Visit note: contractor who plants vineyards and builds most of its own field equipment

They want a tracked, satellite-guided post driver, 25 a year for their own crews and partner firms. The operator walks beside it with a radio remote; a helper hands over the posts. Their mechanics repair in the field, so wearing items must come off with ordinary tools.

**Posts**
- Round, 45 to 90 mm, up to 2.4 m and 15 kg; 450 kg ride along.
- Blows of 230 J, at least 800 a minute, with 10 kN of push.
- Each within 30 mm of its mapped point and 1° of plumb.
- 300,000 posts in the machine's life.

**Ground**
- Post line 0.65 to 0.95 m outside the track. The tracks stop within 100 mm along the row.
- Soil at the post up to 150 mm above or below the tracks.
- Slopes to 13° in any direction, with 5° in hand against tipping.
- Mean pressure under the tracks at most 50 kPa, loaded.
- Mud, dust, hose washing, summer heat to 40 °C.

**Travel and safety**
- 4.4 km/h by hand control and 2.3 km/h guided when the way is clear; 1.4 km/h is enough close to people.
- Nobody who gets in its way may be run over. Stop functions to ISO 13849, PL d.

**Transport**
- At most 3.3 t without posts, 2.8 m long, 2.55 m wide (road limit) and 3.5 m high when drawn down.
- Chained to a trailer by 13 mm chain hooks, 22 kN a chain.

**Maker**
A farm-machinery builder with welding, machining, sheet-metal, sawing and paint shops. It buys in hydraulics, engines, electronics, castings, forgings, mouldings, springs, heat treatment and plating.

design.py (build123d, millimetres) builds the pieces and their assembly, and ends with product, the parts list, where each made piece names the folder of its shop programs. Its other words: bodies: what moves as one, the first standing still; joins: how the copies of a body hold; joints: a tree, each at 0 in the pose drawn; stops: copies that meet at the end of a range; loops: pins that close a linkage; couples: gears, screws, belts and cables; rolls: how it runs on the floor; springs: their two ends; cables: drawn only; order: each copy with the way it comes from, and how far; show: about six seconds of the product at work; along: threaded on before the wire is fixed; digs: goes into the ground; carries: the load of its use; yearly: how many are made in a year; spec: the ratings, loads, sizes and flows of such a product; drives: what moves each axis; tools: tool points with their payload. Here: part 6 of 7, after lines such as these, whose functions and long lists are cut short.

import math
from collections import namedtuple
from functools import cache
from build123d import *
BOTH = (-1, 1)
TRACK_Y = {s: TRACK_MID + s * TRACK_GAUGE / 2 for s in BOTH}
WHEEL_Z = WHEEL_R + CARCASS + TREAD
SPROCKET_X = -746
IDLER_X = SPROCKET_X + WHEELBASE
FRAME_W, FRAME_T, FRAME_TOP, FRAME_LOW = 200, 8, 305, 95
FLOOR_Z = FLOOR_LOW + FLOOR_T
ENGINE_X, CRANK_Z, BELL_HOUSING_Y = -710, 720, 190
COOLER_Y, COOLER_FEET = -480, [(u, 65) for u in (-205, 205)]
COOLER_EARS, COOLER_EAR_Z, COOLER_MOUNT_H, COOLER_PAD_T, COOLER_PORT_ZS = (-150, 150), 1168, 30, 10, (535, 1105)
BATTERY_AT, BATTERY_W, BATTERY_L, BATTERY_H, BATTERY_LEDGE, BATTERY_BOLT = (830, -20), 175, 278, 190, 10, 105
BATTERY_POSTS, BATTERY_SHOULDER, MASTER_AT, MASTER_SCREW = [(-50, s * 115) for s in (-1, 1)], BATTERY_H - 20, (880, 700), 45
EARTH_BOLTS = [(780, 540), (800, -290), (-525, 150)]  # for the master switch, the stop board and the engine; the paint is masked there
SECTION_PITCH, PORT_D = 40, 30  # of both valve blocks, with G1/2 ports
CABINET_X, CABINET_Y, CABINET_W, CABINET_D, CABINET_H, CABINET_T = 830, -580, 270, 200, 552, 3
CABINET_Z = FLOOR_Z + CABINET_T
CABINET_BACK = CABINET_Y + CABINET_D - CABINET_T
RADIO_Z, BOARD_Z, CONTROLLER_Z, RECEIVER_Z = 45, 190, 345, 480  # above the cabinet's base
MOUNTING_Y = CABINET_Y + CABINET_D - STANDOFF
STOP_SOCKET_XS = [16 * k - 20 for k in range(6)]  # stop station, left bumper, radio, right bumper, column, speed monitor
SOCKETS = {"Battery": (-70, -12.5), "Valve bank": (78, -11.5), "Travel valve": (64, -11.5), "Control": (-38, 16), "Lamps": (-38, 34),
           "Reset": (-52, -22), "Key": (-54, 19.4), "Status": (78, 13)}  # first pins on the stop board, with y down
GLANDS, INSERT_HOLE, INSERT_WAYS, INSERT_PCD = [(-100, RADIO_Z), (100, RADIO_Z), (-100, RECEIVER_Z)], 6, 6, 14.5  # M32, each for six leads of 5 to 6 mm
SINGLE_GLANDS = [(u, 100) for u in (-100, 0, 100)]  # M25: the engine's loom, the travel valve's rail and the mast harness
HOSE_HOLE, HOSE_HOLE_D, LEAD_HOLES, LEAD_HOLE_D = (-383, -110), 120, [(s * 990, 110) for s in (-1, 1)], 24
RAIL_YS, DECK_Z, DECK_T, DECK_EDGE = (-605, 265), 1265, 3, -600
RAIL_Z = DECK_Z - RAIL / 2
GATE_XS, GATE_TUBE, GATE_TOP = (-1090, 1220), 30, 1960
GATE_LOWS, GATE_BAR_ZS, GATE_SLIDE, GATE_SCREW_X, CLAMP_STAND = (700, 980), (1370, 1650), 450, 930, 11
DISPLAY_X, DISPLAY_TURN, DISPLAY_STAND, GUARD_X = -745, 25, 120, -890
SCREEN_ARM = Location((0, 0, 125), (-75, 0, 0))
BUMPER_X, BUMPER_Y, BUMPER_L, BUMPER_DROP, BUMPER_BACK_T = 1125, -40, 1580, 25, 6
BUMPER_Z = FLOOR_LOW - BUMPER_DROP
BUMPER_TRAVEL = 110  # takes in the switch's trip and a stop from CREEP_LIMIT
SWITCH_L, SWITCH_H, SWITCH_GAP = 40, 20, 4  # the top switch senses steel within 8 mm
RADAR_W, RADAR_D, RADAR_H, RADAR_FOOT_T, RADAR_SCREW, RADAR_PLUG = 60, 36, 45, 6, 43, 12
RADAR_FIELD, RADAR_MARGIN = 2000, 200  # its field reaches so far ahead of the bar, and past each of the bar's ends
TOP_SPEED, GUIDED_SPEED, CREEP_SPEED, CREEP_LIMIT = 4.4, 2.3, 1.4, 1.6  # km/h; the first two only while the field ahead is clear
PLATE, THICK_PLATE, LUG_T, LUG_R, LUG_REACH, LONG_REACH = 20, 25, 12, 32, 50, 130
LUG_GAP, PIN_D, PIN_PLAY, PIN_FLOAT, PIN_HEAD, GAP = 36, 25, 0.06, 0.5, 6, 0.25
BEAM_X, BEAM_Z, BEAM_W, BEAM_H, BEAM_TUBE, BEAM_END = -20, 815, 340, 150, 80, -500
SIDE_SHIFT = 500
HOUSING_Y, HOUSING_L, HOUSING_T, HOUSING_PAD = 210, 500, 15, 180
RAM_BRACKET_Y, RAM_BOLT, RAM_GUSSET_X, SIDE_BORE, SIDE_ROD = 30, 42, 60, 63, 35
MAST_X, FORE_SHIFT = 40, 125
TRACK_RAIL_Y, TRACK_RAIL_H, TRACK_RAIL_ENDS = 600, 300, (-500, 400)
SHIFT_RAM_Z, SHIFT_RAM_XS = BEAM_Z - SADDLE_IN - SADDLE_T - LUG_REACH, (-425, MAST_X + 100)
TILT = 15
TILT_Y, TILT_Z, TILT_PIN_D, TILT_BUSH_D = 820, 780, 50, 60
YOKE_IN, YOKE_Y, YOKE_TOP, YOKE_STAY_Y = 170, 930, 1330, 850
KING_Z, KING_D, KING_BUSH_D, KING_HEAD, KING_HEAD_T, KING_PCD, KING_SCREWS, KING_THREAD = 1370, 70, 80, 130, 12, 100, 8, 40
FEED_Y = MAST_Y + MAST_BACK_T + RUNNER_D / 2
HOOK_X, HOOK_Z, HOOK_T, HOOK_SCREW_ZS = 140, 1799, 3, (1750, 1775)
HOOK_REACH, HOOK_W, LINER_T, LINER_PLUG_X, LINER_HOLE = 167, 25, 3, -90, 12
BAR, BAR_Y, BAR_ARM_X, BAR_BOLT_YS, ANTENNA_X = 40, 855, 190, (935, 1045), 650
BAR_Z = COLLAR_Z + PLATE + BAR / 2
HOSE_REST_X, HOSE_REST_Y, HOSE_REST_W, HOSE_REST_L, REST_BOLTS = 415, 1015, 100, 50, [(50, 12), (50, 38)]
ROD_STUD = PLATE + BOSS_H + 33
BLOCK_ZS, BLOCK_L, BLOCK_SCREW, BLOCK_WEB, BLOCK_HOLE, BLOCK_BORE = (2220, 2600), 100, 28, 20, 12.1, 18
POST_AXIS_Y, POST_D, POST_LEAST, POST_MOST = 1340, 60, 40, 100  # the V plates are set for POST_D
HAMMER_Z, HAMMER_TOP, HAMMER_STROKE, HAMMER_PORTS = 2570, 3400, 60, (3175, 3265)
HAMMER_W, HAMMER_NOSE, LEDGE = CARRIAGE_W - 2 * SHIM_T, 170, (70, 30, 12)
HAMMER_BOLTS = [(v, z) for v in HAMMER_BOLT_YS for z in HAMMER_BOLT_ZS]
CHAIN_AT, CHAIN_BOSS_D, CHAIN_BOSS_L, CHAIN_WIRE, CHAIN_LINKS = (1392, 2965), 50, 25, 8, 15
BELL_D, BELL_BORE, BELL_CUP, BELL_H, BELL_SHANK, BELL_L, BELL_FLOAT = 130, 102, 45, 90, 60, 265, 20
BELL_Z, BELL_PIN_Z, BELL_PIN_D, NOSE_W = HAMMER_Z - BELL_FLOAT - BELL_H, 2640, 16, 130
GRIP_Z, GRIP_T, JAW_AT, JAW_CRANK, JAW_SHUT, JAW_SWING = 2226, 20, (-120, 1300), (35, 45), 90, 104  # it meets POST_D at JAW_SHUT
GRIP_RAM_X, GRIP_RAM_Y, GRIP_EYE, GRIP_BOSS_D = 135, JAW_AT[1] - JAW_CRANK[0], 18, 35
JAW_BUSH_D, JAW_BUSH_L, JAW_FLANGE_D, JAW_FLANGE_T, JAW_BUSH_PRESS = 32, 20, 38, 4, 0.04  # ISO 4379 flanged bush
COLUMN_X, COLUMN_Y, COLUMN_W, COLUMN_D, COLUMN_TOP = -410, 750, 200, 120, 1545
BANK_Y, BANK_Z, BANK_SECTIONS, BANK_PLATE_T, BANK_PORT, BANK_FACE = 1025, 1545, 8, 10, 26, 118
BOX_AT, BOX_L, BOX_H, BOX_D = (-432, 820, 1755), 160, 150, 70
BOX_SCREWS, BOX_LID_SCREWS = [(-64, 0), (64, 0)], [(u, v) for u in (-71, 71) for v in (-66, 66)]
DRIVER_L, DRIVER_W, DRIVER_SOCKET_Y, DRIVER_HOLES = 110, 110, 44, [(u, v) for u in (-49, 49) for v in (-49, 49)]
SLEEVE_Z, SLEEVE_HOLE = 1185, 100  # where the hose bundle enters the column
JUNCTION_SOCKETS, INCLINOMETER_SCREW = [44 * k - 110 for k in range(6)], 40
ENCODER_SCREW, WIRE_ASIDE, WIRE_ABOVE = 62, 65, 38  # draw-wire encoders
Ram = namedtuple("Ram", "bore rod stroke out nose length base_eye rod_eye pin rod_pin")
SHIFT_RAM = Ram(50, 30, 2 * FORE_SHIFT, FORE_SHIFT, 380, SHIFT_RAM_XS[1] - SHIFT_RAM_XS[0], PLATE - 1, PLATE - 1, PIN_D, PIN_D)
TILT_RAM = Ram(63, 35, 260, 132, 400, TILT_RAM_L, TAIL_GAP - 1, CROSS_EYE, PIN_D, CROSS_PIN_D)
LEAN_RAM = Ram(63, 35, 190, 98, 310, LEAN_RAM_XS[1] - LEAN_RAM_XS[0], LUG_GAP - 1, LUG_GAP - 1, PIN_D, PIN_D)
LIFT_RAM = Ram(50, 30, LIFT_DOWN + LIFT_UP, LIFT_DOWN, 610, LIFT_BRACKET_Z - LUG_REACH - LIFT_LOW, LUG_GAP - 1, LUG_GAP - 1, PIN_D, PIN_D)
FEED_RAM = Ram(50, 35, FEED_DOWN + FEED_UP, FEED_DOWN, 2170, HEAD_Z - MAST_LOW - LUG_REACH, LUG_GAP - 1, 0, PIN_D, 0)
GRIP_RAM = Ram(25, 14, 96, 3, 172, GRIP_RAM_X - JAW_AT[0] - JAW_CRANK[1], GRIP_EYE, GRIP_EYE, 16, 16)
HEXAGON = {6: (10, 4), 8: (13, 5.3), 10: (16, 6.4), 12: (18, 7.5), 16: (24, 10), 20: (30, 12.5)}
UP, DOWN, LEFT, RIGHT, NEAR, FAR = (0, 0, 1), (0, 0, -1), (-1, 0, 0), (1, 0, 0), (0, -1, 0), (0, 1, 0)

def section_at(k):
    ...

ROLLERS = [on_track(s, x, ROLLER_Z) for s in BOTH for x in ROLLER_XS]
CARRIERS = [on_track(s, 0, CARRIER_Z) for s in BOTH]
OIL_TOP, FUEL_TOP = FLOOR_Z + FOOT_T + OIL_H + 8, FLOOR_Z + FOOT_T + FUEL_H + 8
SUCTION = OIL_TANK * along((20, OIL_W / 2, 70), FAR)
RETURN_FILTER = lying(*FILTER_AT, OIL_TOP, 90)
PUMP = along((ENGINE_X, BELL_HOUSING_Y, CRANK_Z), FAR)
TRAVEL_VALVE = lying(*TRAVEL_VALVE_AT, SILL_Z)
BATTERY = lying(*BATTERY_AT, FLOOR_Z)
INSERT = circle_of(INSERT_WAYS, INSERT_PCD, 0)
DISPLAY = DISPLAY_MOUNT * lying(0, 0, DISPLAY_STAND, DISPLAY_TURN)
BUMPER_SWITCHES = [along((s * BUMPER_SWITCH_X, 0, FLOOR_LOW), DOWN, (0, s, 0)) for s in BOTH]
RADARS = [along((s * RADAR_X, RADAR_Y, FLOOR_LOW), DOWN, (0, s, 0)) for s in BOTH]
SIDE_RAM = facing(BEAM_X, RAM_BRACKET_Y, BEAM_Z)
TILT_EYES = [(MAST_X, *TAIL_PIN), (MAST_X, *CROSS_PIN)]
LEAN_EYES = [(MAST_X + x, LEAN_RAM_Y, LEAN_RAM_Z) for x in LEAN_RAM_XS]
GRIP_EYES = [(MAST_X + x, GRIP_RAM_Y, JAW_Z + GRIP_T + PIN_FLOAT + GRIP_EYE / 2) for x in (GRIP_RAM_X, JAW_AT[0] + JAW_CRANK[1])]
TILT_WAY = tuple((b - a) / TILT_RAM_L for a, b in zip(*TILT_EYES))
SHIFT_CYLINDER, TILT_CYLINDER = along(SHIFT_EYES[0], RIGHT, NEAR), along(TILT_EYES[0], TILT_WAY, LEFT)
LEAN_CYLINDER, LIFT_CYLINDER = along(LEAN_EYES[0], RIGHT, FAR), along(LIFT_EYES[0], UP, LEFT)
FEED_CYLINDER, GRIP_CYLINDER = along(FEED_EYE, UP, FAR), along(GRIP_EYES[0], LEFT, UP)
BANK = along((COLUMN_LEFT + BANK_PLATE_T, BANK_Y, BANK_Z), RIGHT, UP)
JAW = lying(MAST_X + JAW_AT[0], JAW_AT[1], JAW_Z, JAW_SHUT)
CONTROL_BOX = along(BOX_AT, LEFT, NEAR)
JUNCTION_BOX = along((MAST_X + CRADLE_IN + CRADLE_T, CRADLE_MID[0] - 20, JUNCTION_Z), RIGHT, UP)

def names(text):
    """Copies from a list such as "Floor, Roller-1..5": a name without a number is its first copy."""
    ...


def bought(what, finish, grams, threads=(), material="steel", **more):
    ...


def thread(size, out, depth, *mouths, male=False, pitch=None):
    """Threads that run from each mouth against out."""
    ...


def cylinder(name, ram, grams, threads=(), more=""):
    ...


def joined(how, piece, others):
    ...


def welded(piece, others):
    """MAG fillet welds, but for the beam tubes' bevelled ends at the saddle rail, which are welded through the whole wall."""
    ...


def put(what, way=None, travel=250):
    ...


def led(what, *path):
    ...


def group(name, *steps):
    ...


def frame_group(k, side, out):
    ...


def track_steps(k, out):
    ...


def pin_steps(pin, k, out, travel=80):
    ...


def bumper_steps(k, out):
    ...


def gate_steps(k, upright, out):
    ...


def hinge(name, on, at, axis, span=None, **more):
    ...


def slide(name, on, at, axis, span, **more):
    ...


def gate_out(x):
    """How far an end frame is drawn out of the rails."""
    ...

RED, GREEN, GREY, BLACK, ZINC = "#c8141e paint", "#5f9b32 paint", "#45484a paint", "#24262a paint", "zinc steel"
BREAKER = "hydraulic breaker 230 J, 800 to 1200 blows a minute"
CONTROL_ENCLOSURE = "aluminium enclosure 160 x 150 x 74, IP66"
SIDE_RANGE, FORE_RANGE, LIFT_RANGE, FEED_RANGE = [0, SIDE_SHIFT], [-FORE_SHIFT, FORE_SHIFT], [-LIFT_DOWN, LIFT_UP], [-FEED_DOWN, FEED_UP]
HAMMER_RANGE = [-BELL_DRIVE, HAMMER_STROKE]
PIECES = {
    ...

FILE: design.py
    "Gland": bought(f"cable gland M32 x 1.5, IP68, with an insert of {INSERT_WAYS} x {INSERT_HOLE} mm", "black plastic", 40, thread(32, UP, 11, (0, 0, 0), male=True, pitch=1.5), "PA6"),
    "Gland nut": bought("gland lock nut M32 x 1.5", "black plastic", 5, thread(32, UP, 6, (0, 0, 6), pitch=1.5), "PA6"),
    "Single gland": bought("cable gland M25 x 1.5, IP68, for 9 to 17 mm", "black plastic", 25, thread(25, UP, 11, (0, 0, 0), male=True, pitch=1.5), "PA6"),
    "Single gland nut": bought("gland lock nut M25 x 1.5", "black plastic", 4, thread(25, UP, 6, (0, 0, 6), pitch=1.5), "PA6"),
    "Controller": bought(f"mobile machine safety controller 12 V 5 W, CAN, IP67, PL d, with two safety contacts and a speed monitor set to {CREEP_LIMIT} km/h",
                         "aluminium", 1100, material="aluminium"),
    "Receiver": bought("dual-antenna RTK satellite receiver 12 V 4 W, IP67", "#2d5fa0 paint", 450, material="aluminium"),
    "Radio": bought("radio remote receiver 12 V 2 W with two safety contacts, IP67", "yellow plastic", 300, material="PA6"),
    "Stop station": bought("emergency stop enclosure with base seal, two NC contacts", "yellow plastic", 200, thread(22, NEAR, 18, (0, -30, 60), pitch=1.5), "PC"),
    "Stop button": bought("emergency stop button 40 mm, M22, two NC contacts", "red plastic", 60, thread(22, UP, 18, (0, 0, 0), male=True, pitch=1.5), "PA6"),
    "Control box": bought(CONTROL_ENCLOSURE, "white paint", 900, thread(4, UP, 12, *[(u, v, BOX_D) for u, v in BOX_LID_SCREWS])
                          + thread(4, UP, 10, *[(u, v, 16) for u, v in DRIVER_HOLES]), "aluminium"),
    "Control box lid": bought("aluminium enclosure lid 160 x 150 with seal", "white paint", 260, thread(22, UP, 4, (0, 20, 4), pitch=1.5), "aluminium"),
    "Junction box": bought("CAN sensor junction box 12 V 2 W, IP67", "#a4a4a0 paint", 2400, material="aluminium"),
    "Inclinometer": bought("dual-axis inclinometer 12 V, CAN", "#2d5fa0 paint", 250, material="aluminium"),
    "Encoder": bought("draw-wire encoder 2.5 m, 12 V, CAN", "aluminium", 900, material="aluminium"),
    "Bumper switch": bought("inductive safety switch 12 V, flush, 4 mm, surely off at 6 mm, two channels for series wiring", "yellow plastic", 90, material="PA6"),
    "Radar": bought("safety radar sensor 60 GHz, 12 V 3 W, IP67, PL d, fan 120 x 15 degrees, 100 ms, two safe outputs, "
                    f"field set to {RADAR_FIELD} x {BUMPER_L + 2 * RADAR_MARGIN} mm", "black plastic", 180, material="PA6"),
    "Top switch": bought("inductive limit switch 12 V, 8 mm", "black plastic", 90, material="PA6"),
    "Lamp": bought("LED work lamp 12 V 18 W", "#c8c8c4 paint", 600, material="aluminium"),
    "Antenna": bought("satellite survey antenna 152 mm, 5/8-11", "white plastic", 450, thread(15.88, DOWN, 20, (0, 0, 0), pitch=2.309), "ASA"),
    "Antenna stem": bought("antenna stem 5/8-11 to M12", "black paint", 250, thread(12, DOWN, 30, (0, 0, -BAR - 18), male=True)
                           + thread(15.88, UP, 16, (0, 0, 78), male=True, pitch=2.309)),
    "Beacon": bought("amber LED beacon 12 V 10 W", "#f08c14 plastic", 450, thread(20, UP, 12, (0, 0, 0), male=True, pitch=1.5), "PC"),
    "Pole grommet": bought("tube grommet 20 for a 6 mm cable", "black rubber", 5, material="rubber EPDM"),
    "Beacon stem": bought("flanged beacon stem", "black plastic", 150, thread(20, UP, 15, (0, 0, 108), pitch=1.5), "PA6"),
    "Display": bought("10-inch guidance display 12 V 12 W on a ball arm", "black plastic", 1900, thread(12, UP, 20, (0, 0, 0), male=True), "PC-ABS"),
    "Display mount": bought("display pedestal M12", RED, 300, thread(12, UP, 25, (0, 0, DISPLAY_STAND)), "aluminium"),
    "Clamp lever": bought("adjustable clamping lever M10 x 16", ZINC, 120, thread(10, UP, 16, (0, 0, 0), male=True)),
    "Jaw bush": bought(f"ISO 4379 flanged bronze bush {PIN_D} x {JAW_BUSH_D} x {JAW_BUSH_L}", "bronze", 65, material="phosphor bronze"),
    "Pull chain": bought("grade 80 chain sling 8 mm, 2 t, with M16 swivel eye, hook and ring", RED, 1400, thread(16, UP, CHAIN_BOSS_L - 1, (0, 0, 0), male=True)),
    "Eye screw": bought("ISO 7379 shoulder screw 16 x 20, M12", "blackened steel", 80, thread(12, UP, 18, (0, 0, 0), male=True)),
    "Hammer": bought(BREAKER, BLACK, 98000, [t for s in BOTH for t in thread(16, (s, 0, 0), 30, *[(s * HAMMER_W / 2, v, z - HAMMER_Z) for v, z in HAMMER_BOLTS])]),
    "Hammer piston": bought(BREAKER, "steel", 6000),

    **cylinder("Side", Ram(SIDE_BORE, SIDE_ROD, SIDE_SHIFT, *[0] * 7), (7600, 4700), thread(12, UP, 34, (0, 0, RAM_BRACKET_Y - BEAM_END))),
    **cylinder("Shift", SHIFT_RAM, (4400, 2700)), **cylinder("Tilt", TILT_RAM, (7200, 5800)), **cylinder("Lean", LEAN_RAM, (5800, 3100)),
    **cylinder("Lift", LIFT_RAM, (7000, 5200), more=" and CAN position sensor"), **cylinder("Grip", GRIP_RAM, (900, 350)),
    **cylinder("Feed", FEED_RAM, (19000, 17000), thread(24, UP, 45, (0, 0, FEED_RAM.length + ROD_STUD), male=True)),
}

BODIES = {
    "chassis": names("Floor"),
    **{f"{side} sprocket": names(f"Travel hub-{k}, Sprocket-{k}, Sprocket bolt-{9 * k - 8}..{9 * k}") for k, side in enumerate(("near", "far"), 1)},
    **{f"{side} idler": names(f"Idler hub-{k}, Idler disc-{k}, Idler bolt-{6 * k - 5}..{6 * k}") for k, side in enumerate(("near", "far"), 1)},
    **{f"roller {k}": names(f"Roller-{k}") for k in range(1, len(ROLLERS) + 1)},
    **{f"carrier {k}": names(f"Carrier roller-{k}") for k in (1, 2)},
    **{f"{side} bumper": names(f"Bumper-{k}, Bumper back-{k}, Bumper flag-{k}, Bumper rod-{2 * k - 1}..{2 * k}, Bumper bolt-{2 * k - 1}..{2 * k}, "
                               f"Bumper screw-{4 * k - 3}..{4 * k}, Pin washer-{2 * k + 7}..{2 * k + 8}, Pin bolt-{2 * k + 7}..{2 * k + 8}")
       for k, side in enumerate(("left", "right"), 1)},
    **{f"{side} gate": names(f"Gate bar-{k}, Gate sleeve-{2 * k - 1}..{2 * k}, Weld nut-{2 * k + 5}..{2 * k + 6}, Clamp lever-{2 * k - 1}..{2 * k}, "
                             f"{side.title()} upright-1..2, Gate slide-{2 * k - 1}..{2 * k}, Gate buffer-{2 * k - 1}..{2 * k}") for k, side in enumerate(("left", "right"), 1)},
    "beam": names("Beam tube-1..2, Beam end, Saddle rail, Side rod, Rod sleeve, Rod washer, Rod screw, Long lug-1..2, Encoder-2, Sensor screw-3..4, Shift barrel, "
                  "Shift pin-1, Keeper screw-6, Pin washer-6, Pin bolt-6"),
    "saddle": names("Saddle plate, Saddle web-1..2, Saddle keeper-1..2, Saddle lug-1..4, Saddle tail-1..2, Lug-1..2, Long pad-1..4, Long shim-1..4, Short pad-22..25, "
                    "Short shim-21..24, Pad screw-25..36, Long pad screw-3..6, Shift rod, Shift pin-2, Tail pin, Keeper screw-7..8, Pin washer-7..8, Pin bolt-7..8, "
                    "Tilt pin-1..2, Tilt keeper screw-1..2, Grease nipple-1..2, Tilt washer-1..2, Tilt pin bolt-1..2, Column arm, Column base, Column gusset, Column, "
                    "Column top, Bank plate, Box bracket, Column grommet, Bracket grommet, Valve bank, Unit bolt-11..14, Control box, Control box lid, Driver board, "
                    "Board screw-7..10, Box screw-1..6, Stop button-2"),
    "yoke": names("Yoke plate, Yoke stay, King boss, Grease nipple-3, Left yoke cheek, Right yoke cheek, Lug-3..4, Tilt bush-1..2, King bush-1..2, Short pad-13, "
                  "Short shim-25, Long pad screw-1..2, Cross pin, Set screw-1..2, Cross spacer-1..2, Tilt washer-3..4, Tilt pin bolt-3..4, Cylinder pin-1, Keeper screw-1, "
                  "Pin washer-1, Pin bolt-1"),
    "tilt barrel": names("Tilt barrel"), "tilt rod": names("Tilt rod"), "lean barrel": names("Lean barrel"), "lean rod": names("Lean rod"),
    "cradle": names("Cradle plate, Left cradle side, Right cradle side, Cradle lip-1..2, Cradle horn, Cradle rib, Collar stay-1..2, Mast collar, Lug-5..8, King pin, "
                    "King pin screw-1..8, King spacer, King washer, King pin bolt, Short pad-14..21, Short shim-13..20, Long pad-5..6, Long shim-5..6, Pad screw-9..24, "
                    "Long pad screw-7..10, Junction box, Inclinometer-1, Encoder-3, Sensor screw-5..10, Lamp, Sensor screw-15..16, Hose hook-1..2, Hook liner-1..2, Sensor screw-19..22, "
                    "Lift barrel, Lift strap, Strap bolt-1..2, Cylinder pin-2..3, Keeper screw-2..3, Pin washer-2..3, Pin bolt-2..3, Antenna bar, Bar gusset, "
                    "Antenna arm-1..2, Hose arm, Hose rest, Rest sleeve-1..2, Rest bolt-1..2, Rest nut-1..2, Bar bolt-1..4, Antenna stem-1..2, "
                    "Stem sleeve-1..2, Stem nut-1..2, Antenna-1..2"),
    "mast": names("Mast back, Mast runner-1..2, Mast cap, Mast foot, Lift bracket, Lug-9..12, Guide shoe, Shoe screw-1..4, Vee plate-2, Vee washer-3..4, Vee bolt-3..4, "
                  "Lift rod, Feed barrel, Cylinder pin-4..5, Keeper screw-4..5, Pin washer-4..5, Pin bolt-4..5, Top switch, Sensor screw-17..18"),
    "carriage": names("Carriage bar-1..2, Carriage head, Head gusset-1..2, Carriage boss, Rod nut, Feed rod, Left carriage cheek, Right carriage cheek, Wire arm, "
                      "Guide block-1..4, Block shim-1..4, Block sleeve-1..8, Block washer-1..8, Block screw-1..8, Hammer, Hammer ledge-1..2, Hammer shim-1..4, "
                      "Hammer bolt-1..12, Bell pin, Bell pin washer, Bell pin bolt, Carriage flag, Chain boss, Pull chain, Gripper plate, Gripper bridge, Gripper boss, "
                      "Vee plate-1, Vee washer-1..2, Vee bolt-1..2, Jaw pivot, Keeper screw-9, Pin washer-13, Pin bolt-13, Eye screw-1"),
    "piston": names("Hammer piston"), "bell": names("Bell"),
    "jaw": names("Jaw, Jaw finger, Jaw hub, Jaw bush-1..2, Grease nipple-4, Eye screw-2"), "grip barrel": names("Grip barrel"), "grip rod": names("Grip rod"),
}

JOINS = [
    *[join for k, (inner, outer) in enumerate((("Far frame half-1", "Near frame half-1"), ("Near frame half-2", "Far frame half-2")), 1) for join in (
        *welded(f"Near frame half-{k}", f"Far frame half-{k}, Adjuster seat-{k}, Frame rib-{k}, Fork guide-{4 * k - 3}..{4 * k - 2}, Carrier ear-{2 * k - 1}"),
        *welded(f"Far frame half-{k}", f"Adjuster seat-{k}, Frame rib-{k}, Fork guide-{4 * k - 1}..{4 * k}, Carrier ear-{2 * k}"),
        *welded(f"Motor plate-{k}", "Cross member-1"), *welded(inner, f"Motor plate-{k}, Cross member-1..2"),
        *welded(f"Fork plate-{k}", f"Fork arm-{2 * k - 1}..{2 * k}"), *welded(f"Cross member-{k}", "Near bearer, Far bearer"),
        *welded(outer, f"Frame pad-{2 * k - 1}..{2 * k}"))],
    *welded("Near bearer", "Bearer tie-1..2, Lashing eye-1..2"), *welded("Far bearer", "Bearer tie-1..2, Lashing eye-3..4"),
    *welded("Floor", "Floor edge-1..2, Side wall, Engine bulkhead, Tank bulkhead, Pedestal-1..2, Engine sill, Tank guard, Bumper guide-1..2, Slotted guide-1..6"),
    *welded("Side wall", "Cooler pad-1..2"),
    *welded("Engine bulkhead", "Side wall, Pedestal-1..2, Bay tray, Engine sill"), *welded("Tank bulkhead", "Side wall, Pedestal-1..2, Bay tray, Tank guard"),
    *[join for k in (1, 2) for join in (*welded(f"Pedestal cap-{k}", f"Pedestal-{k}, Engine bulkhead, Tank bulkhead"), *welded(f"Bumper back-{k}", f"Bumper flag-{k}"))],
    # The grommets snap into their holes by a lip
    *joined("press", "Floor", "Floor grommet, Lead grommet-1..2"), *joined("press", "Column", "Column grommet"), *joined("press", "Box bracket", "Bracket grommet"),
    *joined("press", "Hose hook-1", "Hook liner-1"), *joined("press", "Hose hook-2", "Hook liner-2"),
    *joined("clamp", "Battery", "Fuse terminal"),
    *welded("Oil tank shell", "Oil tank side, Oil tank port side, Oil tank lid, Oil baffle, Drain boss-1, Tank foot-1..2"),
    *welded("Oil tank port side", "Suction boss, Oil tank lid, Oil baffle"),
    *welded("Oil tank side", "Oil tank lid"), *welded("Fuel tank shell", "Fuel tank side-1..2, Fuel tank lid, Drain boss-2, Tank foot-3..4"),
    *welded("Fuel tank lid", "Fuel tank side-1..2"), *welded("Oil tank shell", "Gauge nut-1..4"),
    *welded("Cabinet shell", "Cabinet base, Cabinet roof, Cabinet front"), *joined("press", "Cabinet shell", "Standoff-1..6, Module standoff-1..6"),
    *welded("Cabinet front", "Cabinet base, Cabinet roof, Door nut-1..4"),
    *welded("Near rail", "Near post-1..2, Bunk-1..2, Channel rail-1..2, Left deck, Right deck, Rail pad-1"),
    *welded("Far left rail", "Far post-1, Bunk-1, Rail pad-2"), *welded("Far right rail", "Far post-2, Bunk-2, Rail pad-3"),
    *[join for k, post_name in enumerate(names("Near post-1..2, Far post-1..2"), 1) for join in welded(post_name, f"Post foot-{k}, Post cap-{k}")],
    *welded("Channel rail-1", "Channel tie, Left deck"), *welded("Channel rail-2", "Channel tie, Far tie, Right deck"),
    *welded("Bunk-1", "Left deck, Stake socket-1, Display guard"), *welded("Bunk-2", "Right deck, Far tie, Stake socket-2"),
    *[join for k in (1, 2) for join in (*welded(f"Stake-{k}", f"Stake tip-{k}"), *welded(f"Gate bar-{k}", f"Gate sleeve-{2 * k - 1}..{2 * k}"),
                                        *welded(f"Left upright-{k}", f"Gate slide-{k}"), *welded(f"Right upright-{k}", f"Gate slide-{k + 2}"))],
    *[join for k, piece in enumerate(names("Near rail, Far left rail, Near rail, Far right rail, Stake socket-1..2, Gate sleeve-1..4"), 1) for join in welded(piece, f"Weld nut-{k}")],
    *welded("Beacon pole", "Beacon bracket, Pole socket, Beacon plate"), *joined("press", "Beacon pole", "Pole grommet"),
    *[join for k, upright in enumerate(names("Left upright-1..2, Right upright-1..2"), 1) for join in joined("press", upright, f"Gate buffer-{k}")],
    *welded("Housing base", "Housing side-1..2, Ram bracket, Ram gusset-1..2"), *welded("Ram bracket", "Ram gusset-1..2"), *welded("Beam end", "Beam tube-1..2"),
    *welded("Saddle rail", "Beam tube-1..2, Long lug-1..2"), *welded("Column base", "Column arm, Column gusset, Column, Bank plate"),
    *welded("Column arm", "Saddle plate, Column gusset"), *welded("Column top", "Column, Box bracket"), *welded("Column", "Bank plate"),
    *welded("Saddle plate", "Saddle web-1..2, Saddle lug-1..4, Saddle tail-1..2"), *welded("Saddle web-1", "Saddle keeper-1, Lug-1..2"),
    *welded("Saddle web-2", "Saddle keeper-2, Saddle tail-1..2"),
    *welded("Left yoke cheek", "Yoke plate, Yoke stay, Lug-3..4"), *welded("Right yoke cheek", "Yoke plate, Yoke stay"), *welded("King boss", "Yoke plate, Yoke stay"),
    *joined("press", "Left yoke cheek", "Tilt bush-1"), *joined("press", "Right yoke cheek", "Tilt bush-2"),
    *joined("press", "Yoke stay", "King bush-1"), *joined("press", "Yoke plate", "King bush-2"),
    *welded("Cradle plate", "Left cradle side, Right cradle side, Cradle horn, Cradle rib, Collar stay-1..2, Lug-7..8"), *welded("Cradle horn", "Lug-5..6"),
    *welded("Left cradle side", "Cradle lip-1"), *welded("Right cradle side", "Cradle lip-2, Cradle rib"), *welded("Mast collar", "Collar stay-1..2"),
    *welded("Mast back", "Mast runner-1..2, Mast cap, Mast foot, Lift bracket"), *welded("Mast cap", "Mast runner-1..2"),
    *welded("Mast foot", "Mast runner-1..2, Lug-11..12"), *welded("Lift bracket", "Mast runner-1..2, Lug-9..10"),
    *welded("Antenna bar", "Antenna arm-1..2, Bar gusset"), *welded("Hose arm", "Antenna arm-2, Hose rest"),
    *welded("Carriage head", "Carriage bar-1..2, Carriage boss, Head gusset-1..2"),
    *[join for k in (1, 2) for join in welded(f"Carriage bar-{k}", "Head gusset-1..2, Gripper bridge")],
    *welded("Left carriage cheek", "Carriage bar-1, Carriage flag, Gripper plate, Gripper bridge, Hammer ledge-1"),
    *welded("Right carriage cheek", "Carriage bar-2, Wire arm, Chain boss, Gripper plate, Gripper bridge, Hammer ledge-2"), *welded("Gripper plate", "Gripper boss"),
    *welded("Jaw", "Jaw finger, Jaw hub"), *joined("press", "Jaw", "Jaw bush-1"), *joined("press", "Jaw hub", "Jaw bush-2"),
]

JOINTS = [
    *[hinge(f"{side} {wheel}", "chassis", (x, TRACK_Y[s], WHEEL_Z), FAR) for s, side in zip(BOTH, ("near", "far")) for wheel, x in (("sprocket", SPROCKET_X), ("idler", IDLER_X))],
    *[hinge(f"roller {k}", "chassis", at.position, FAR) for k, at in enumerate(ROLLERS, 1)],
    *[hinge(f"carrier {k}", "chassis", at.position, FAR) for k, at in enumerate(CARRIERS, 1)],
    *[slide(f"{side} bumper", "chassis", (s * BUMPER_X, 0, BUMPER_Z), (-s, 0, 0), [0, BUMPER_TRAVEL]) for s, side in zip(BOTH, ("left", "right"))],
    *[slide(f"{side} gate", "chassis", (x, RAIL_YS[0], RAIL_Z), (s, 0, 0), [-gate_out(x), GATE_SLIDE - gate_out(x)], comes_out=True,
            holds_by=names(f"Clamp bolt-{2 + s}, Gate slide-{2 + s}")) for s, side, x in zip(BOTH, ("left", "right"), GATE_XS)],
    slide("side shift", "chassis", (BEAM_X, HOUSING_Y, BEAM_Z), FAR, SIDE_RANGE, moves="beam"),
    slide("fore-aft shift", "beam", (MAST_X, TRACK_RAIL_Y + PLATE / 2, BEAM_Z), RIGHT, FORE_RANGE, moves="saddle"),
    hinge("side tilt", "saddle", (MAST_X, TILT_Y, TILT_Z), LEFT, [-TILT, TILT], moves="yoke"),
    hinge("tilt barrel", "saddle", TILT_EYES[0], RIGHT, [-10, 10]),
    slide("tilt rod", "tilt barrel", TILT_EYES[1], TILT_WAY, [-TILT_RAM.out, TILT_RAM.stroke - TILT_RAM.out]),
    hinge("fore-aft tilt", "yoke", (MAST_X, YOKE_Y, KING_Z), FAR, [-TILT, TILT], moves="cradle"),
    hinge("lean barrel", "yoke", LEAN_EYES[0], FAR, [-13, 13]),
    slide("lean rod", "lean barrel", LEAN_EYES[1], RIGHT, [-LEAN_RAM.out, LEAN_RAM.stroke - LEAN_RAM.out]),
    slide("mast lift", "cradle", (MAST_X, FEED_Y, KING_Z), UP, LIFT_RANGE, moves="mast"),
    slide("feed", "mast", (MAST_X, FEED_Y, BLOCK_ZS[1]), UP, FEED_RANGE, moves="carriage"),
    slide("hammer", "carriage", (MAST_X, POST_AXIS_Y, BELL_Z + BELL_L), UP, HAMMER_RANGE, moves="piston"),
    slide("bell", "carriage", (MAST_X, POST_AXIS_Y, HAMMER_Z), UP, [0, BELL_FLOAT], holds_by="load"),
    hinge("gripper", "carriage", JAW.position, DOWN, [0, JAW_SWING], moves="jaw"),
    hinge("grip barrel", "carriage", GRIP_EYES[0], UP, [-7, 7]),
    slide("grip rod", "grip barrel", GRIP_EYES[1], LEFT, [-GRIP_RAM.out, GRIP_RAM.stroke - GRIP_RAM.out]),
]

ORDER = [
    # Undercarriage
    frame_group(1, "near", NEAR), frame_group(2, "far", FAR), put("Near bearer"), put("Cross member-1..2", DOWN), put("Far bearer", UP),
    put("Bearer tie-1", LEFT), put("Bearer tie-2", RIGHT), put("Lashing eye-1..2", NEAR), put("Lashing eye-3..4", FAR),
    put("@near frame", NEAR), put("@far frame", FAR), *track_steps(1, NEAR), *track_steps(2, FAR),
    # Chassis
    group("chassis", put("Floor"), put("Floor edge-1..2, Bumper guide-1..2, Slotted guide-1..6", DOWN), put("Engine bulkhead", UP), put("Pedestal-1..2", RIGHT),
          put("Pedestal cap-1..2", RIGHT), put("Tank bulkhead", RIGHT), put("Bay tray", NEAR), put("Side wall", NEAR), put("Engine sill, Tank guard", FAR),
          put("Cooler pad-1..2", UP, 100)),
    put("@chassis", UP), put("Floor bolt-1..8", UP, 60), put("Frame nut-1..8", DOWN, 40), *bumper_steps(1, LEFT), *bumper_steps(2, RIGHT),
    put("Floor grommet, Lead grommet-1..2, Earth bolt-1..3", UP, 30), put("Inclinometer-2, Coolant bottle", UP), put("Sensor screw-23..24, Module screw-15..16", UP, 40),
    put("Encoder-1", RIGHT, 120), put("Sensor screw-1..2", RIGHT, 40), put("Travel valve", UP, 150), put("Unit bolt-9..10", UP, 40),
    put("Relay box", LEFT, 100), put("Module screw-13..14", LEFT, 30),
    # Power pack
    put("Cooler mount-1..2", UP, 30), put("Cooler mount-3..4", FAR, 30), led("Cooler", (0, 30, 0), (0, 0, 800)), put("Unit bolt-1..2", UP, 130), put("Unit bolt-3..4", FAR, 30),
    put("Engine mount-1..4", UP),
    group("engine", put("Engine"), put("Pump", FAR), put("Pump bolt-1..2", FAR, 40), put("Silencer", UP), put("Unit bolt-5..6", UP, 40)),
    led("@engine", (0, 35, 0), (0, 0, 800)), led("Engine bolt-1..2", (0, 0, 40), (-300, 0, 0)), put("Engine bolt-3..4", UP, 40),
    put("Air filter, Oil filter", UP), put("Unit bolt-7..8, Unit bolt-27..28", LEFT, 30),
    group("oil tank", put("Oil tank shell"), put("Gauge nut-1..4", FAR, 30), put("Drain boss-1", NEAR, 30), put("Oil tank side", RIGHT), put("Oil tank port side", LEFT),
          put("Suction boss", LEFT), put("Oil baffle", UP, 520), put("Oil tank lid", UP), put("Tank foot-1..2", DOWN), put("Strainer", LEFT),
          put("Sight gauge, Level tube", NEAR), put("Gauge bolt-1..4", NEAR, 50), put("Return filter", UP, 420), put("Filter screw-1..2", UP, 40),
          put("Filler cap-1, Cover gasket", UP), put("Cleaning cover", UP), put("Unit bolt-21..26", UP, 30)),
    group("fuel tank", put("Fuel tank shell"), put("Fuel tank side-1", NEAR), put("Fuel tank side-2", FAR), put("Fuel tank lid", UP), put("Tank foot-3..4, Drain boss-2", DOWN),
          put("Drain valve-2", DOWN, 30), put("Filler cap-2, Fuel pickup", UP, 320)),
    led("@oil tank", (70, 0, 0), (0, 0, 800)), put("Tank bolt-1..4", UP, 40), put("Drain valve-1", NEAR, 30),
    led("@fuel tank", (0, 0, 30), (0, -25, 0), (0, 0, 500)), put("Tank bolt-5..8", UP, 40),
    put("Battery frame", UP), put("Battery", UP), put("Battery clamp-1..2", UP), put("Battery bolt-1..2", UP), put("Fuse terminal", UP, 30),
    group("cabinet front", put("Cabinet front"), put("Door nut-1..4", FAR, 30)),
    group("cabinet", put("Cabinet shell"), put("Cabinet base", DOWN), put("Cabinet roof", UP), put("@cabinet front", NEAR),
          put("Standoff-1..6, Module standoff-1..6", FAR, 30), put("Gland-1..3, Single gland-1..3", FAR, 40),
          *[led(f"{name}-{k}", (0, -20, 0), (-u, 0, CABINET_H / 2 - z), (0, -250, 0))
            for name, spots in (("Gland nut", GLANDS), ("Single gland nut", SINGLE_GLANDS)) for k, (u, z) in enumerate(spots, 1)]),
    put("@cabinet", UP), put("Cabinet bolt-1..3", UP, 25), put("Stop board, Radio, Controller, Receiver", NEAR), put("Board screw-1..6, Module screw-1..6", NEAR, 30),
    put("Stop station", UP), put("Module screw-7..8", UP, 30), led("Station nut-1..2", (0, 0, -60), (90, 0, 0), (0, -150, 0)),
    put("Stop button-1", NEAR, 40),
    put("Door gasket", NEAR), put("Door washer-1..4", NEAR, 20), put("Cabinet door", NEAR), put("Door bolt-1..4", NEAR, 40),
    # Side shift
    group("housing", put("Housing base"), put("Ram bracket", UP), put("Ram gusset-1..2, Housing side-1..2", UP), put("Short shim-1..4, Short shim-9..12", UP),
          put("Short pad-1..4, Short pad-9..12", UP), put("Pad screw-1..8", DOWN, 40), put("Housing pad screw-9..12", LEFT, 50), put("Housing pad screw-13..16", RIGHT, 50),
          put("Side barrel, Side rod", NEAR, 700), put("Ram bolt-1..4", NEAR, 45)),
    put("@housing", UP, 120), put("Housing bolt-1..4", UP, 50),
    group("beam", put("Saddle rail"), put("Beam tube-1..2", NEAR), put("Beam end", NEAR), put("Long lug-1..2", DOWN)),
    put("@beam", UP, 240), put("Rod sleeve", NEAR, 30), put("Rod washer", NEAR, 20), put("Rod screw", NEAR, 70),
    group("lid", put("Housing lid"), put("Short shim-5..8", DOWN), put("Short pad-5..8", DOWN), put("Housing pad screw-1..8", UP, 50)),
    put("@lid", UP), put("Lid bolt-1..10", UP, 60),
    # Saddle and yoke
    group("saddle", put("Saddle plate"), put("Saddle lug-1..4", FAR), put("Saddle web-1..2", NEAR), put("Saddle keeper-1..2", NEAR), put("Saddle tail-1..2", UP),
          put("Lug-1..2", DOWN), put("Column arm", LEFT), put("Column base", UP), put("Column gusset", FAR), put("Column", UP), put("Column top", UP),
          put("Bank plate", FAR), put("Box bracket", UP), put("Column grommet", NEAR, 30), put("Bracket grommet", RIGHT, 30),
          put("Short shim-21..24", RIGHT, 480), put("Short pad-22..25", RIGHT, 480), put("Pad screw-29..32", DOWN, 40), put("Pad screw-33..36", UP, 40),
          put("Long shim-1..4", RIGHT, 400), put("Long pad-1..4", RIGHT, 400), put("Pad screw-25..28", NEAR, 40), put("Long pad screw-3..6", FAR, 40)),
    put("@saddle", RIGHT, 960), led("Shift barrel, Shift rod", (0, 0, -50), (70, 0, 0), (0, 300, 0)),
    *pin_steps("Shift pin-1", 6, NEAR, 55), *pin_steps("Shift pin-2", 7, NEAR, 55),
    put("Master switch, Reset button, Key switch", FAR), put("Module screw-11..12", FAR, 30), put("Button nut-1..2", NEAR, 50),
    put("Valve bank", RIGHT, 150), put("Unit bolt-11..14", RIGHT, 20), put("Control box", LEFT), put("Box screw-1..2", LEFT, 90), put("Driver board", LEFT, 90),
    put("Board screw-7..10", LEFT, 80), put("Control box lid", LEFT), put("Box screw-3..6, Stop button-2", LEFT, 40), put("Encoder-2", FAR), put("Sensor screw-3..4", FAR, 40),
    group("yoke", put("Left yoke cheek"), put("Lug-3..4", RIGHT), put("Yoke stay", RIGHT), put("Right yoke cheek", RIGHT), put("King boss", FAR), put("Yoke plate", FAR),
          put("Tilt bush-1", LEFT, 40), put("Tilt bush-2", RIGHT, 40), put("King bush-1", NEAR, 40), put("King bush-2", FAR, 40), put("Grease nipple-3", (0.707, 0, 0.707), 20),
          put("Short shim-25", FAR), put("Short pad-13", FAR), put("Long pad screw-1..2", NEAR, 40), put("Lean barrel, Lean rod", RIGHT, 450), *pin_steps("Cylinder pin-1", 1, NEAR)),
    put("@yoke", FAR), put("Tilt pin-1", LEFT, 80), put("Tilt pin-2", RIGHT, 80), put("Tilt washer-1", RIGHT, 20), put("Tilt washer-2", LEFT, 20),
    put("Tilt pin bolt-1, Tilt keeper screw-2, Grease nipple-2", RIGHT, 40), put("Tilt pin bolt-2, Tilt keeper screw-1, Grease nipple-1", LEFT, 40),
    # Cradle
    group("cradle", put("Cradle plate"), put("Left cradle side, Right cradle side", FAR), put("Cradle lip-1..2", FAR), put("Cradle horn, Lug-7..8", NEAR),
          put("Lug-5..6", LEFT, 100), put("Cradle rib", DOWN), put("Collar stay-1..2", UP), put("Mast collar", UP), put("King pin", FAR, 400),
          put("King pin screw-1..8", FAR, 40), put("Long shim-5", DOWN), put("Long shim-6", UP, 150), put("Long pad-5", DOWN), put("Long pad-6", UP, 150),
          put("Long pad screw-7..10", NEAR, 40), put("Short shim-13, Short shim-15, Short shim-17, Short shim-19", DOWN),
          put("Short shim-14, Short shim-16, Short shim-18, Short shim-20", UP, 150), put("Short pad-14, Short pad-16, Short pad-18, Short pad-20", DOWN),
          put("Short pad-15, Short pad-17, Short pad-19, Short pad-21", UP, 150),
          put("Pad screw-9..12", LEFT, 40), put("Pad screw-13..16", RIGHT, 40),
          put("Pad screw-17..24", FAR, 40), put("King spacer", NEAR), put("Lamp", LEFT), put("Sensor screw-15..16", LEFT, 20),
          put("Encoder-3, Junction box", RIGHT), put("Sensor screw-5..8", RIGHT, 40), put("Inclinometer-1, Hose hook-1..2", NEAR),
          put("Sensor screw-9..10, Sensor screw-19..22", NEAR, 40), put("Hook liner-1..2", UP, 120)),
    {**put("@cradle", FAR, 300), "turn": {"at": [MAST_X, YOKE_Y, KING_Z], "axis": list(NEAR), "angle": 12}},
    put("King washer", NEAR, 40), put("King pin bolt", NEAR, 60), *pin_steps("Cylinder pin-2", 2, NEAR),
    led("Tilt barrel, Tilt rod", (0, -45, 0), (0, 0, 400)), *pin_steps("Tail pin", 8, LEFT, 125), put("Cross spacer-1..2", NEAR, 100), put("Cross pin", RIGHT, 420),
    put("Tilt washer-3", LEFT, 20), put("Tilt washer-4", RIGHT, 20), put("Tilt pin bolt-3", LEFT, 40), put("Tilt pin bolt-4", RIGHT, 40), put("Set screw-1..2", NEAR, 30),
    # Mast and carriage
    group("mast", put("Mast foot"), put("Lug-11..12", UP), put("Mast runner-1..2", UP), put("Mast back", NEAR), put("Mast cap", UP), put("Lift bracket", NEAR),
          put("Lug-9..10", DOWN), put("Feed barrel, Feed rod", UP, 100), *pin_steps("Cylinder pin-5", 5, FAR)),
    put("@mast", UP, 2050), put("Top switch", LEFT), put("Sensor screw-17..18", LEFT, 40), put("Guide shoe", FAR, 450), put("Shoe screw-1..4", DOWN, 50),
    put("Vee plate-2", UP, 30), put("Vee washer-3..4", UP, 20), put("Vee bolt-3..4", UP, 40),
    put("Lift barrel, Lift rod", NEAR, 100), *pin_steps("Cylinder pin-3", 3, LEFT), *pin_steps("Cylinder pin-4", 4, LEFT),
    put("Lift strap", NEAR, 120), put("Strap bolt-1..2", NEAR, 30),
    group("jaw", put("Jaw"), put("Jaw finger", FAR), put("Jaw hub", UP), put("Jaw bush-1", DOWN, 30), put("Jaw bush-2", UP, 30), put("Grease nipple-4", LEFT, 20)),
    group("carriage", put("Carriage head"), put("Carriage boss", UP), put("Carriage bar-1..2", DOWN), put("Head gusset-1", NEAR), put("Head gusset-2", FAR),
          put("Left carriage cheek", LEFT), put("Right carriage cheek", RIGHT), put("Wire arm, Chain boss", RIGHT), put("Carriage flag", LEFT), put("Gripper plate", FAR),
          put("Gripper bridge", FAR), put("Gripper boss", UP, 60), put("Hammer ledge-1..2", FAR),
          put("Vee plate-1", DOWN, 30), put("Vee washer-1..2", DOWN, 20), put("Vee bolt-1..2", DOWN, 40), put("Block shim-1..2", LEFT), put("Block shim-3..4", RIGHT),
          put("Guide block-1..2", LEFT), put("Guide block-3..4", RIGHT), put("Block sleeve-1..4", LEFT, 60), put("Block sleeve-5..8", RIGHT, 60),
          put("Block washer-1..4", LEFT, 60), put("Block washer-5..8", RIGHT, 60), put("Block screw-1..4", LEFT, 60), put("Block screw-5..8", RIGHT, 60),
          put("@jaw", FAR, 150), put("Jaw pivot", UP, 110), put("Keeper screw-9", UP, 20), put("Pin washer-13", DOWN, 15), put("Pin bolt-13", DOWN, 30),
          put("Grip barrel, Grip rod", FAR, 150), put("Eye screw-1..2", UP, 80)),
    put("@carriage", UP, 1900), put("Rod nut", UP, 50),
    group("hammer", put("Hammer, Hammer piston"), put("Bell", DOWN), put("Bell pin", RIGHT), put("Bell pin washer", LEFT, 20), put("Bell pin bolt", LEFT, 30)),
    put("@hammer", FAR), put("Hammer shim-1..4", UP, 650), put("Hammer bolt-1..6", LEFT, 50), put("Hammer bolt-7..12", RIGHT, 50), put("Pull chain", RIGHT, 50),
    group("antenna bar", put("Antenna bar"), put("Antenna arm-1..2", FAR), put("Bar gusset", UP), put("Hose arm", RIGHT), put("Hose rest", RIGHT),
          put("Rest sleeve-1..2", UP, 40), put("Rest bolt-1..2", RIGHT, 130), put("Rest nut-1..2", LEFT, 30)),
    put("@antenna bar", NEAR), put("Bar bolt-1..4", UP, 70), put("Stem sleeve-1", LEFT, 50), put("Stem sleeve-2", RIGHT, 50),
    put("Antenna stem-1..2", UP, 70), put("Stem nut-1..2", DOWN, 30), put("Antenna-1..2", UP, 40),
    # Rack and panels
    *[group(f"post {k}", put(post_name), put(f"Post foot-{k}", DOWN), put(f"Post cap-{k}", UP)) for k, post_name in enumerate(names("Near post-1..2, Far post-1..2"), 1)],
    group("rack", put("Near rail"), put("Bunk-1..2, Channel rail-1..2", UP), put("Channel tie", UP), put("Far tie", FAR), put("Far left rail, Far right rail", DOWN),
          put("Left deck, Right deck", NEAR, 900), put("Stake socket-1..2, Display guard", UP), put("@post 1", LEFT), put("@post 2", RIGHT), put("@post 3", FAR), put("@post 4", FAR),
          put("Weld nut-1, Weld nut-3, Weld nut-5..6, Rail pad-1", NEAR, 30), put("Weld nut-2, Weld nut-4", FAR, 30), put("Rail pad-2..3", UP, 30),
          put("Lead clip", DOWN, 30), put("Clip screw", UP, 30)),
    put("@rack", UP, 900), led("Post bolt-1..2, Post bolt-5..6", (0, 0, 30), (-100, 0, 0)), led("Post bolt-3..4, Post bolt-7..8", (0, 0, 30), (100, 0, 0)),
    put("Grille", NEAR, 20), put("Panel screw-1..6", NEAR, 20), led("Engine hood", (0, 90, 0), (0, 0, 900)), put("Hood screw-1..5", FAR, 20),
    put("End panel-1", LEFT), put("Panel screw-7..12", LEFT, 20), put("End panel-2", RIGHT), put("Panel screw-13..18", RIGHT, 20),
    *gate_steps(1, "Left upright", LEFT), *gate_steps(2, "Right upright", RIGHT),
    *[step for k in (1, 2) for step in (group(f"stake {k}", put(f"Stake-{k}"), put(f"Stake tip-{k}", UP)), put(f"@stake {k}", UP))], put("Clamp bolt-5..6", NEAR, 30),
    group("beacon", put("Beacon pole"), put("Beacon bracket", FAR), put("Pole socket", UP, 520), put("Beacon plate", UP), put("Pole grommet", DOWN),
          put("Beacon stem", UP), put("Module screw-9..10", UP, 20), put("Beacon", UP)),
    put("@beacon", NEAR), put("Unit bolt-15..16", NEAR, 30), put("Display mount, Aerial", UP), put("Unit bolt-17..20", UP, 20), put("Display", UP),
]


def spot(place, x=0, y=0, z=0):
    return tuple((place * Pos(x, y, z)).position)


def cable(d, *way, finish="black rubber", bend=6):
    """Runs through corners, which are rounded to bend diameters where there is room. A body's name holds for the corners after it."""
    body, corners = "chassis", []
    for item in way:
        if isinstance(item, str):
            body = item
        else:
            corners.append((body, Vector(item)))
    legs = [b - a for (_, a), (_, b) in zip(corners, corners[1:])]
    needs = [0, *[math.tan(math.radians(a.get_angle(b)) / 2) for a, b in zip(legs, legs[1:])], 0]
    rooms = [leg.length / max(a + b, 0.01) for leg, a, b in zip(legs, needs, needs[1:])]
    through = []
    for k, (body, at) in enumerate(corners):
        reach = needs[k] * min(bend * d, *rooms[max(k - 1, 0):k + 1])
        for side, leg in zip(BOTH, (legs[max(k - 1, 0)], legs[min(k, len(legs) - 1)])):
            point = at + leg.normalized() * side * reach
            if not through or (point - Vector(through[-1][1])).length > d / 2:
                through.append([body, [round(c, 1) for c in point], [round(c, 3) for c in leg.normalized()]])
    return {"d": d, "finish": finish, "through": through}


def from_bank(section, s, x=-335, apart=9):
    """Out of a work port of the bank, counted from below, to the first corner."""
    port = spot(BANK, section_at(section), -s * BANK_PORT, BANK_FACE)
    return "saddle", port, (x + s * apart, *port[1:])


def section_z(section):
    return BANK_Z + section_at(section)


def from_valve(row, s, z, aside=0):
    """Straight up from a fitting of the travel valve."""
    x, y, top = spot(TRAVEL_VALVE, 28 * s + aside, (row - 1.5) * SECTION_PITCH, 130)
    return (x, y, top), (x, y, z)


def through_sleeve(u, v, low):
    """From the column through the sleeve, and round the rolling loop that takes up the side shift, to its fixed end at height low."""
    x, z = SLEEVE[-1][0] + u, SLEEVE[-1][2] + v
    return (COLUMN_X + u, 627, SLEEVE_Z + v), "beam", (SLEEVE[1][0] + u, SLEEVE[1][1], z), (x, -200, z), "chassis", (x, -200, low)


def over_rest(u):
    """Round the loop that takes up the tilts, along the hooks behind the cradle, and over the rest, from which the loop for lift and feed hangs."""
    x, top, hooks = MAST_X + HOSE_REST_X + u, BAR_Z - 3, HOOK_Z + LINER_T + 12
    return ((-296 + u, 540, 1470), (-470 - u, 520 + u, 1470), (-450 - u, 520 + u, 1730), "cradle", (-190, 845 + u, hooks), (290, 845 + u, hooks), (410, 900 + u, 1560),
            (640, 925 + u, 1590), (640, 920 + u, 1830), (x, HOSE_REST_Y - 95, 1980), (x, HOSE_REST_Y - 95, top), (x, HOSE_REST_Y + 95, top), (x, HOSE_REST_Y + 95, 1930),
            "carriage", (370 + u, 1300, 1930), (360 + u, 1230, 2570), (495 + u, 1270, 2830), (440 + u, 1310, 3090 + 2 * u))


def hammer_elbow(u, z):
    """The steel elbow and ferrule in which a hammer hose ends."""
    corner = Vector(MAST_X + 200, POST_AXIS_Y, z)
    return corner + (Vector(over_rest(u)[-1]) - corner).normalized() * 150, corner, (MAST_X + HAMMER_W / 2, POST_AXIS_Y, z)


def along_floor(z, u=0):
    """From the slide bay, between the tanks, to the back of the cabinet."""
    return (690 + u, LANE_Y, z), (690 + u, -220, z)


def entry(gland, hole=None, depth=100):
    """Straight in through a single gland, or through one hole of an insert."""
    u, z = SINGLE_GLANDS[gland] if hole is None else map(sum, zip(GLANDS[gland], INSERT[hole]))
    return (CABINET_X + u, -280, CABINET_Z + z), (CABINET_X + u, CABINET_BACK - depth, CABINET_Z + z)


def end_leads(k, gland, way, socket, input_x):
    """Bumper switch and radar meet in a moulded splice at the floor, and share an eight-core lead. In the cabinet it branches: supply and both stop chains
    to the bumper's socket, the radar's two outputs to the controller."""
    switch = [spot(BUMPER_SWITCHES[k], 0, SWITCH_L / 2 + out, SWITCH_H / 2) for out in (12, 45)]
    radar = [spot(RADARS[k], 0, -RADAR_D / 2 - out, RADAR_H / 2) for out in (RADAR_PLUG, 45)]
    below, splice, above = [(*LEAD_HOLES[k], z) for z in (435, FLOOR_Z, 510)]
    fork, turn = [entry(*gland, depth)[1] for depth in (HARNESS_END, 145)]
    return [cable(5, *switch, below, splice), cable(5, *radar, below, splice), cable(6, splice, above, *way, *entry(*gland, HARNESS_END)),
            cable(5, fork, entry(*gland)[1], *socket), cable(4, fork, turn, *plugged(input_x, CONTROLLER_Z, 55, 145))]


def plugged(x, z, depth, out=100):
    """Into a socket that stands depth before the standoffs."""
    return (CABINET_X + x, CABINET_BACK - out, CABINET_Z + z), (CABINET_X + x, MOUNTING_Y - depth, CABINET_Z + z)

def tail(d, *way):
    """A branch of the mast harness, from its end to a socket in the cabinet."""
    return cable(d, entry(2, depth=HARNESS_END)[1], entry(2, depth=125)[1], *way)


def stop_socket(k, out=100):
    return plugged(STOP_SOCKET_XS[k], BOARD_Z - 26, BOARD_SOCKET, out)


def board_socket(name, out=100, aside=0, below=2.5):
    x, y = SOCKETS[name]
    return plugged(x + aside, BOARD_Z - y - below, BOARD_SOCKET, out)


def in_box(*spots):
    return "saddle", *[spot(CONTROL_BOX, *at) for at in spots]


def to_travel_valve(x, u):
    """From the rolling loop back over the pedestal, to the valve's end plate."""
    port_x, port_y, port_z = spot(TRAVEL_VALVE, u, 2 * SECTION_PITCH + 20, 50)
    return (x, 300, 935), (x, 300, 750), (x, -130, 750), (port_x, port_y + 95, port_z), (port_x, port_y, port_z)


def to_motor(s, x, y, z, u, v):
    """Down through the floor at x, y, along at height z, and into a port of a travel motor."""
    port = TRACK_Y[-s] + s * (FRAME_W / 2 + 154)
    return (x, y, z), (-560, y, z), (SPROCKET_X + u, port + 160 * s, WHEEL_Z + v), (SPROCKET_X + u, port, WHEEL_Z + v)


def wire(encoder, body, other, length):
    return cable(1, body, spot(encoder, 60, -WIRE_ASIDE, WIRE_ABOVE), other, spot(encoder, length, -WIRE_ASIDE, WIRE_ABOVE), finish="stainless steel")


SLEEVE = [(-402, 610, SLEEVE_Z), (-295, 390, 1160), (-300, 130, 1160)]
SCREEN = DISPLAY * SCREEN_ARM
LANE_Y, UNDER_DECK, BOARD_SOCKET, HARNESS_END = 125, 1235, 13, 40
BATTERY_MINUS = spot(BATTERY, *BATTERY_POSTS[1], BATTERY_H - 2)
EARTHS = [(x, y, FLOOR_Z + HEXAGON[8][1]) for x, y in EARTH_BOLTS]
JUNCTION_PLUGS = [("cradle", spot(JUNCTION_BOX, u, 81, 50), spot(JUNCTION_BOX, u, 165, 50)) for u in JUNCTION_SOCKETS]
COOLER_PORT_Y = COOLER_Y + 65
BANK_ENDS = [spot(BANK, -BANK_SECTIONS * SECTION_PITCH / 2 - 65, 0, z) for z in (32, 74)]
STARTER, ALTERNATOR = (ENGINE_X - 165, 0, CRANK_Z - 15), (ENGINE_X - 180, -110, CRANK_Z + 150)

HOSES = [
    # Tank to pump; both halves of the pump to the travel valve, and its carry-over to the bank
    cable(42, spot(SUCTION, z=50), (-260, -175, 560), (-260, 335, 560), (-480, 335, 512), (ENGINE_X, 330, 512), spot(PUMP, 0, 64, 140)),
    cable(22, spot(PUMP, 0, -75, 70), (ENGINE_X, 260, 885), (-590, 400, 885), (-400, 400, 885), *from_valve(1, -1, 900)[::-1]),
    cable(22, spot(PUMP, 0, -75, 165), (ENGINE_X, 355, 925), (-590, 400, 925), (-400, 400, 925), *from_valve(0, -1, 940)[::-1]),
    cable(24, "saddle", BANK_ENDS[0], (*BANK_ENDS[0][:2], SLEEVE_Z - 13), (COLUMN_X - 17, 860, SLEEVE_Z - 13), *through_sleeve(-17, -13, 935), *to_travel_valve(-320, -24)),
    # Back from the bank to the travel valve's return gallery, then through cooler and filter into the tank
    cable(26, "saddle", BANK_ENDS[1], (*BANK_ENDS[1][:2], SLEEVE_Z - 13), (COLUMN_X + 15, 860, SLEEVE_Z - 13), *through_sleeve(15, -13, 935), *to_travel_valve(-288, 24)),
    cable(26, *from_valve(0, 1, 950), (-340, -330, 1105), (-540, -330, COOLER_PORT_ZS[1]), (-540, COOLER_PORT_Y, COOLER_PORT_ZS[1])),
    cable(26, (-580, COOLER_PORT_Y, COOLER_PORT_ZS[0]), (-580, -395, COOLER_PORT_ZS[0]), (-585, -325, 505), (-600, -175, 508), (-300, -175, 505), (190, -232, 508),
          (190, -246, OIL_TOP + 40), spot(RETURN_FILTER, 16, 62, 40)),
    # Travel motors: two work lines, the speed pilot, and the case drain
    *[cable(20, *from_valve(2.5 + s / 2, k, 850 - 12 * s), (-396 + 18 * k, -110 - 22 * s, 850 - 12 * s),
            *to_motor(s, -396 + 18 * k, -110 - 22 * s, 360 - 14 * k, -20 * k * s, 0)) for s in BOTH for k in BOTH],
    *[cable(10, *from_valve(1, 1, 890 + 6 * s, 5 * s), (-360, -110 - 6 * s, 890), (-396, -110 - 6 * s, 800), *to_motor(s, -396, -110 - 6 * s, 405, 0, 26)) for s in BOTH],
    *[cable(12, spot(RETURN_FILTER, -16 + 6 * s, 62, 40), (230, -278 + 6 * s, OIL_TOP + 40), (230, -278 + 6 * s, 720), (200, -110 - 7 * s, 630), (-352, -110 - 7 * s, 630),
            *to_motor(s, -352, -110 - 7 * s, 312, 0, -26)) for s in BOTH],
    # Cylinders: feed, side shift, fore-aft shift, fore-aft tilt, side tilt, lift and gripper; then the hammer
    *[cable(21, *from_bank(0, s, -290, 0), (-290, BANK_Y + BANK_PORT * s, 1230), "cradle", (-200, BANK_Y + 14 * s, 1080), (-200, BANK_Y + 14 * s, 850),
            (-600 - 15 * s, 985 + 14 * s, 720),  # slack for the lowered mast at the ends of both tilts
            "mast", (-520 - 15 * s, 975, 315 - 15 * s), (-3, 975, 315 - 15 * s), spot(FEED_CYLINDER, -18, 41, 85 - 15 * s)) for s in BOTH],
    *[cable(12, *from_bank(1, s), (-335 + 9 * s, 955, section_z(1) - 30 + 30 * s), (-335 + 9 * s, 955, 1340), (COLUMN_X + 8 * s, 945, 1290), (COLUMN_X + 8 * s, 935, SLEEVE_Z + 22),
            *through_sleeve(8 * s, 22, 975), (-300 + 8 * s, 180 - 15 * s, 975), (BEAM_X, 180 - 15 * s, 975), spot(SIDE_RAM, 0, 58, -150 + 15 * s)) for s in BOTH],
    *[cable(12, *from_bank(2, s), (-335 + 9 * s, 915, section_z(2)), (-335 + 9 * s, 915, 1250), "beam", (-340 + 12 * s, 915, SHIFT_RAM_Z - 41),
            spot(SHIFT_CYLINDER, -18, 41, 85 + 12 * s)) for s in BOTH],
    *[cable(14, *from_bank(3, s, -280), (-280 + 9 * s, 715 + 9 * s, section_z(3)), (-260, 690 + 9 * s, 1190), "lean barrel", (-20 + 16 * s, 780 + 9 * s, 1180), (7 + 16 * s, 795, 1068),
            spot(LEAN_CYLINDER, -22, 48, 92 + 16 * s)) for s in BOTH],
    *[cable(14, *from_bank(4, s), (-335 + 9 * s, 690 + 9 * s, section_z(4)), (-100, 520, 1390 + 9 * s),
            "tilt barrel", spot(TILT_CYLINDER, 10 * s, 52, 340), spot(TILT_CYLINDER, 10 * s, 52, 128)) for s in BOTH],
    *[cable(14, *from_bank(5, s, -337, 7), (-337 + 7 * s, 770 + 9 * s, section_z(5)), (-230, 670 + 9 * s, section_z(5)), (-215, 660 + 9 * s, 1400 + 15 * s),
            "cradle", (-110, 879, 1560 + 15 * s), spot(LIFT_CYLINDER, 18, 41, 85 + 15 * s)) for s in BOTH],
    *[cable(10, *from_bank(6, s, -344, 6), (-344 + 6 * s, 740, section_z(6)), (-296 + 31 * s, 580, section_z(6)), *over_rest(31 * s), (190, 1350 + 8 * s, 3150),
            (190, 1350 + 8 * s, 2420), "grip barrel", (118 + 8 * s, 1360, GRIP_EYES[0][2]), (118 + 8 * s, GRIP_RAM_Y + 30, GRIP_EYES[0][2])) for s in BOTH],
    *[cable(24, *from_bank(7, s, -308, 0), (-308, 915 + 45 * s, 1775 + 18 * s), (-296 + 13 * s, 570, section_z(7)), *over_rest(13 * s),  # over the work lamp's sweep
            *hammer_elbow(13 * s, z)[1:]) for s, z in zip(BOTH, HAMMER_PORTS)],
    cable(76, "saddle", SLEEVE[0], "beam", *SLEEVE[1:], finish="yellow plastic"),  # spiral guard
    cable(74, "carriage", (365, 1265, 2250), *over_rest(0)[-3:-1], (468, 1290, 2960), bend=3),  # sleeve round the hammer's hoses
    *[cable(30, "carriage", *hammer_elbow(13 * s, z), finish=ZINC, bend=4.8) for s, z in zip(BOTH, HAMMER_PORTS)],
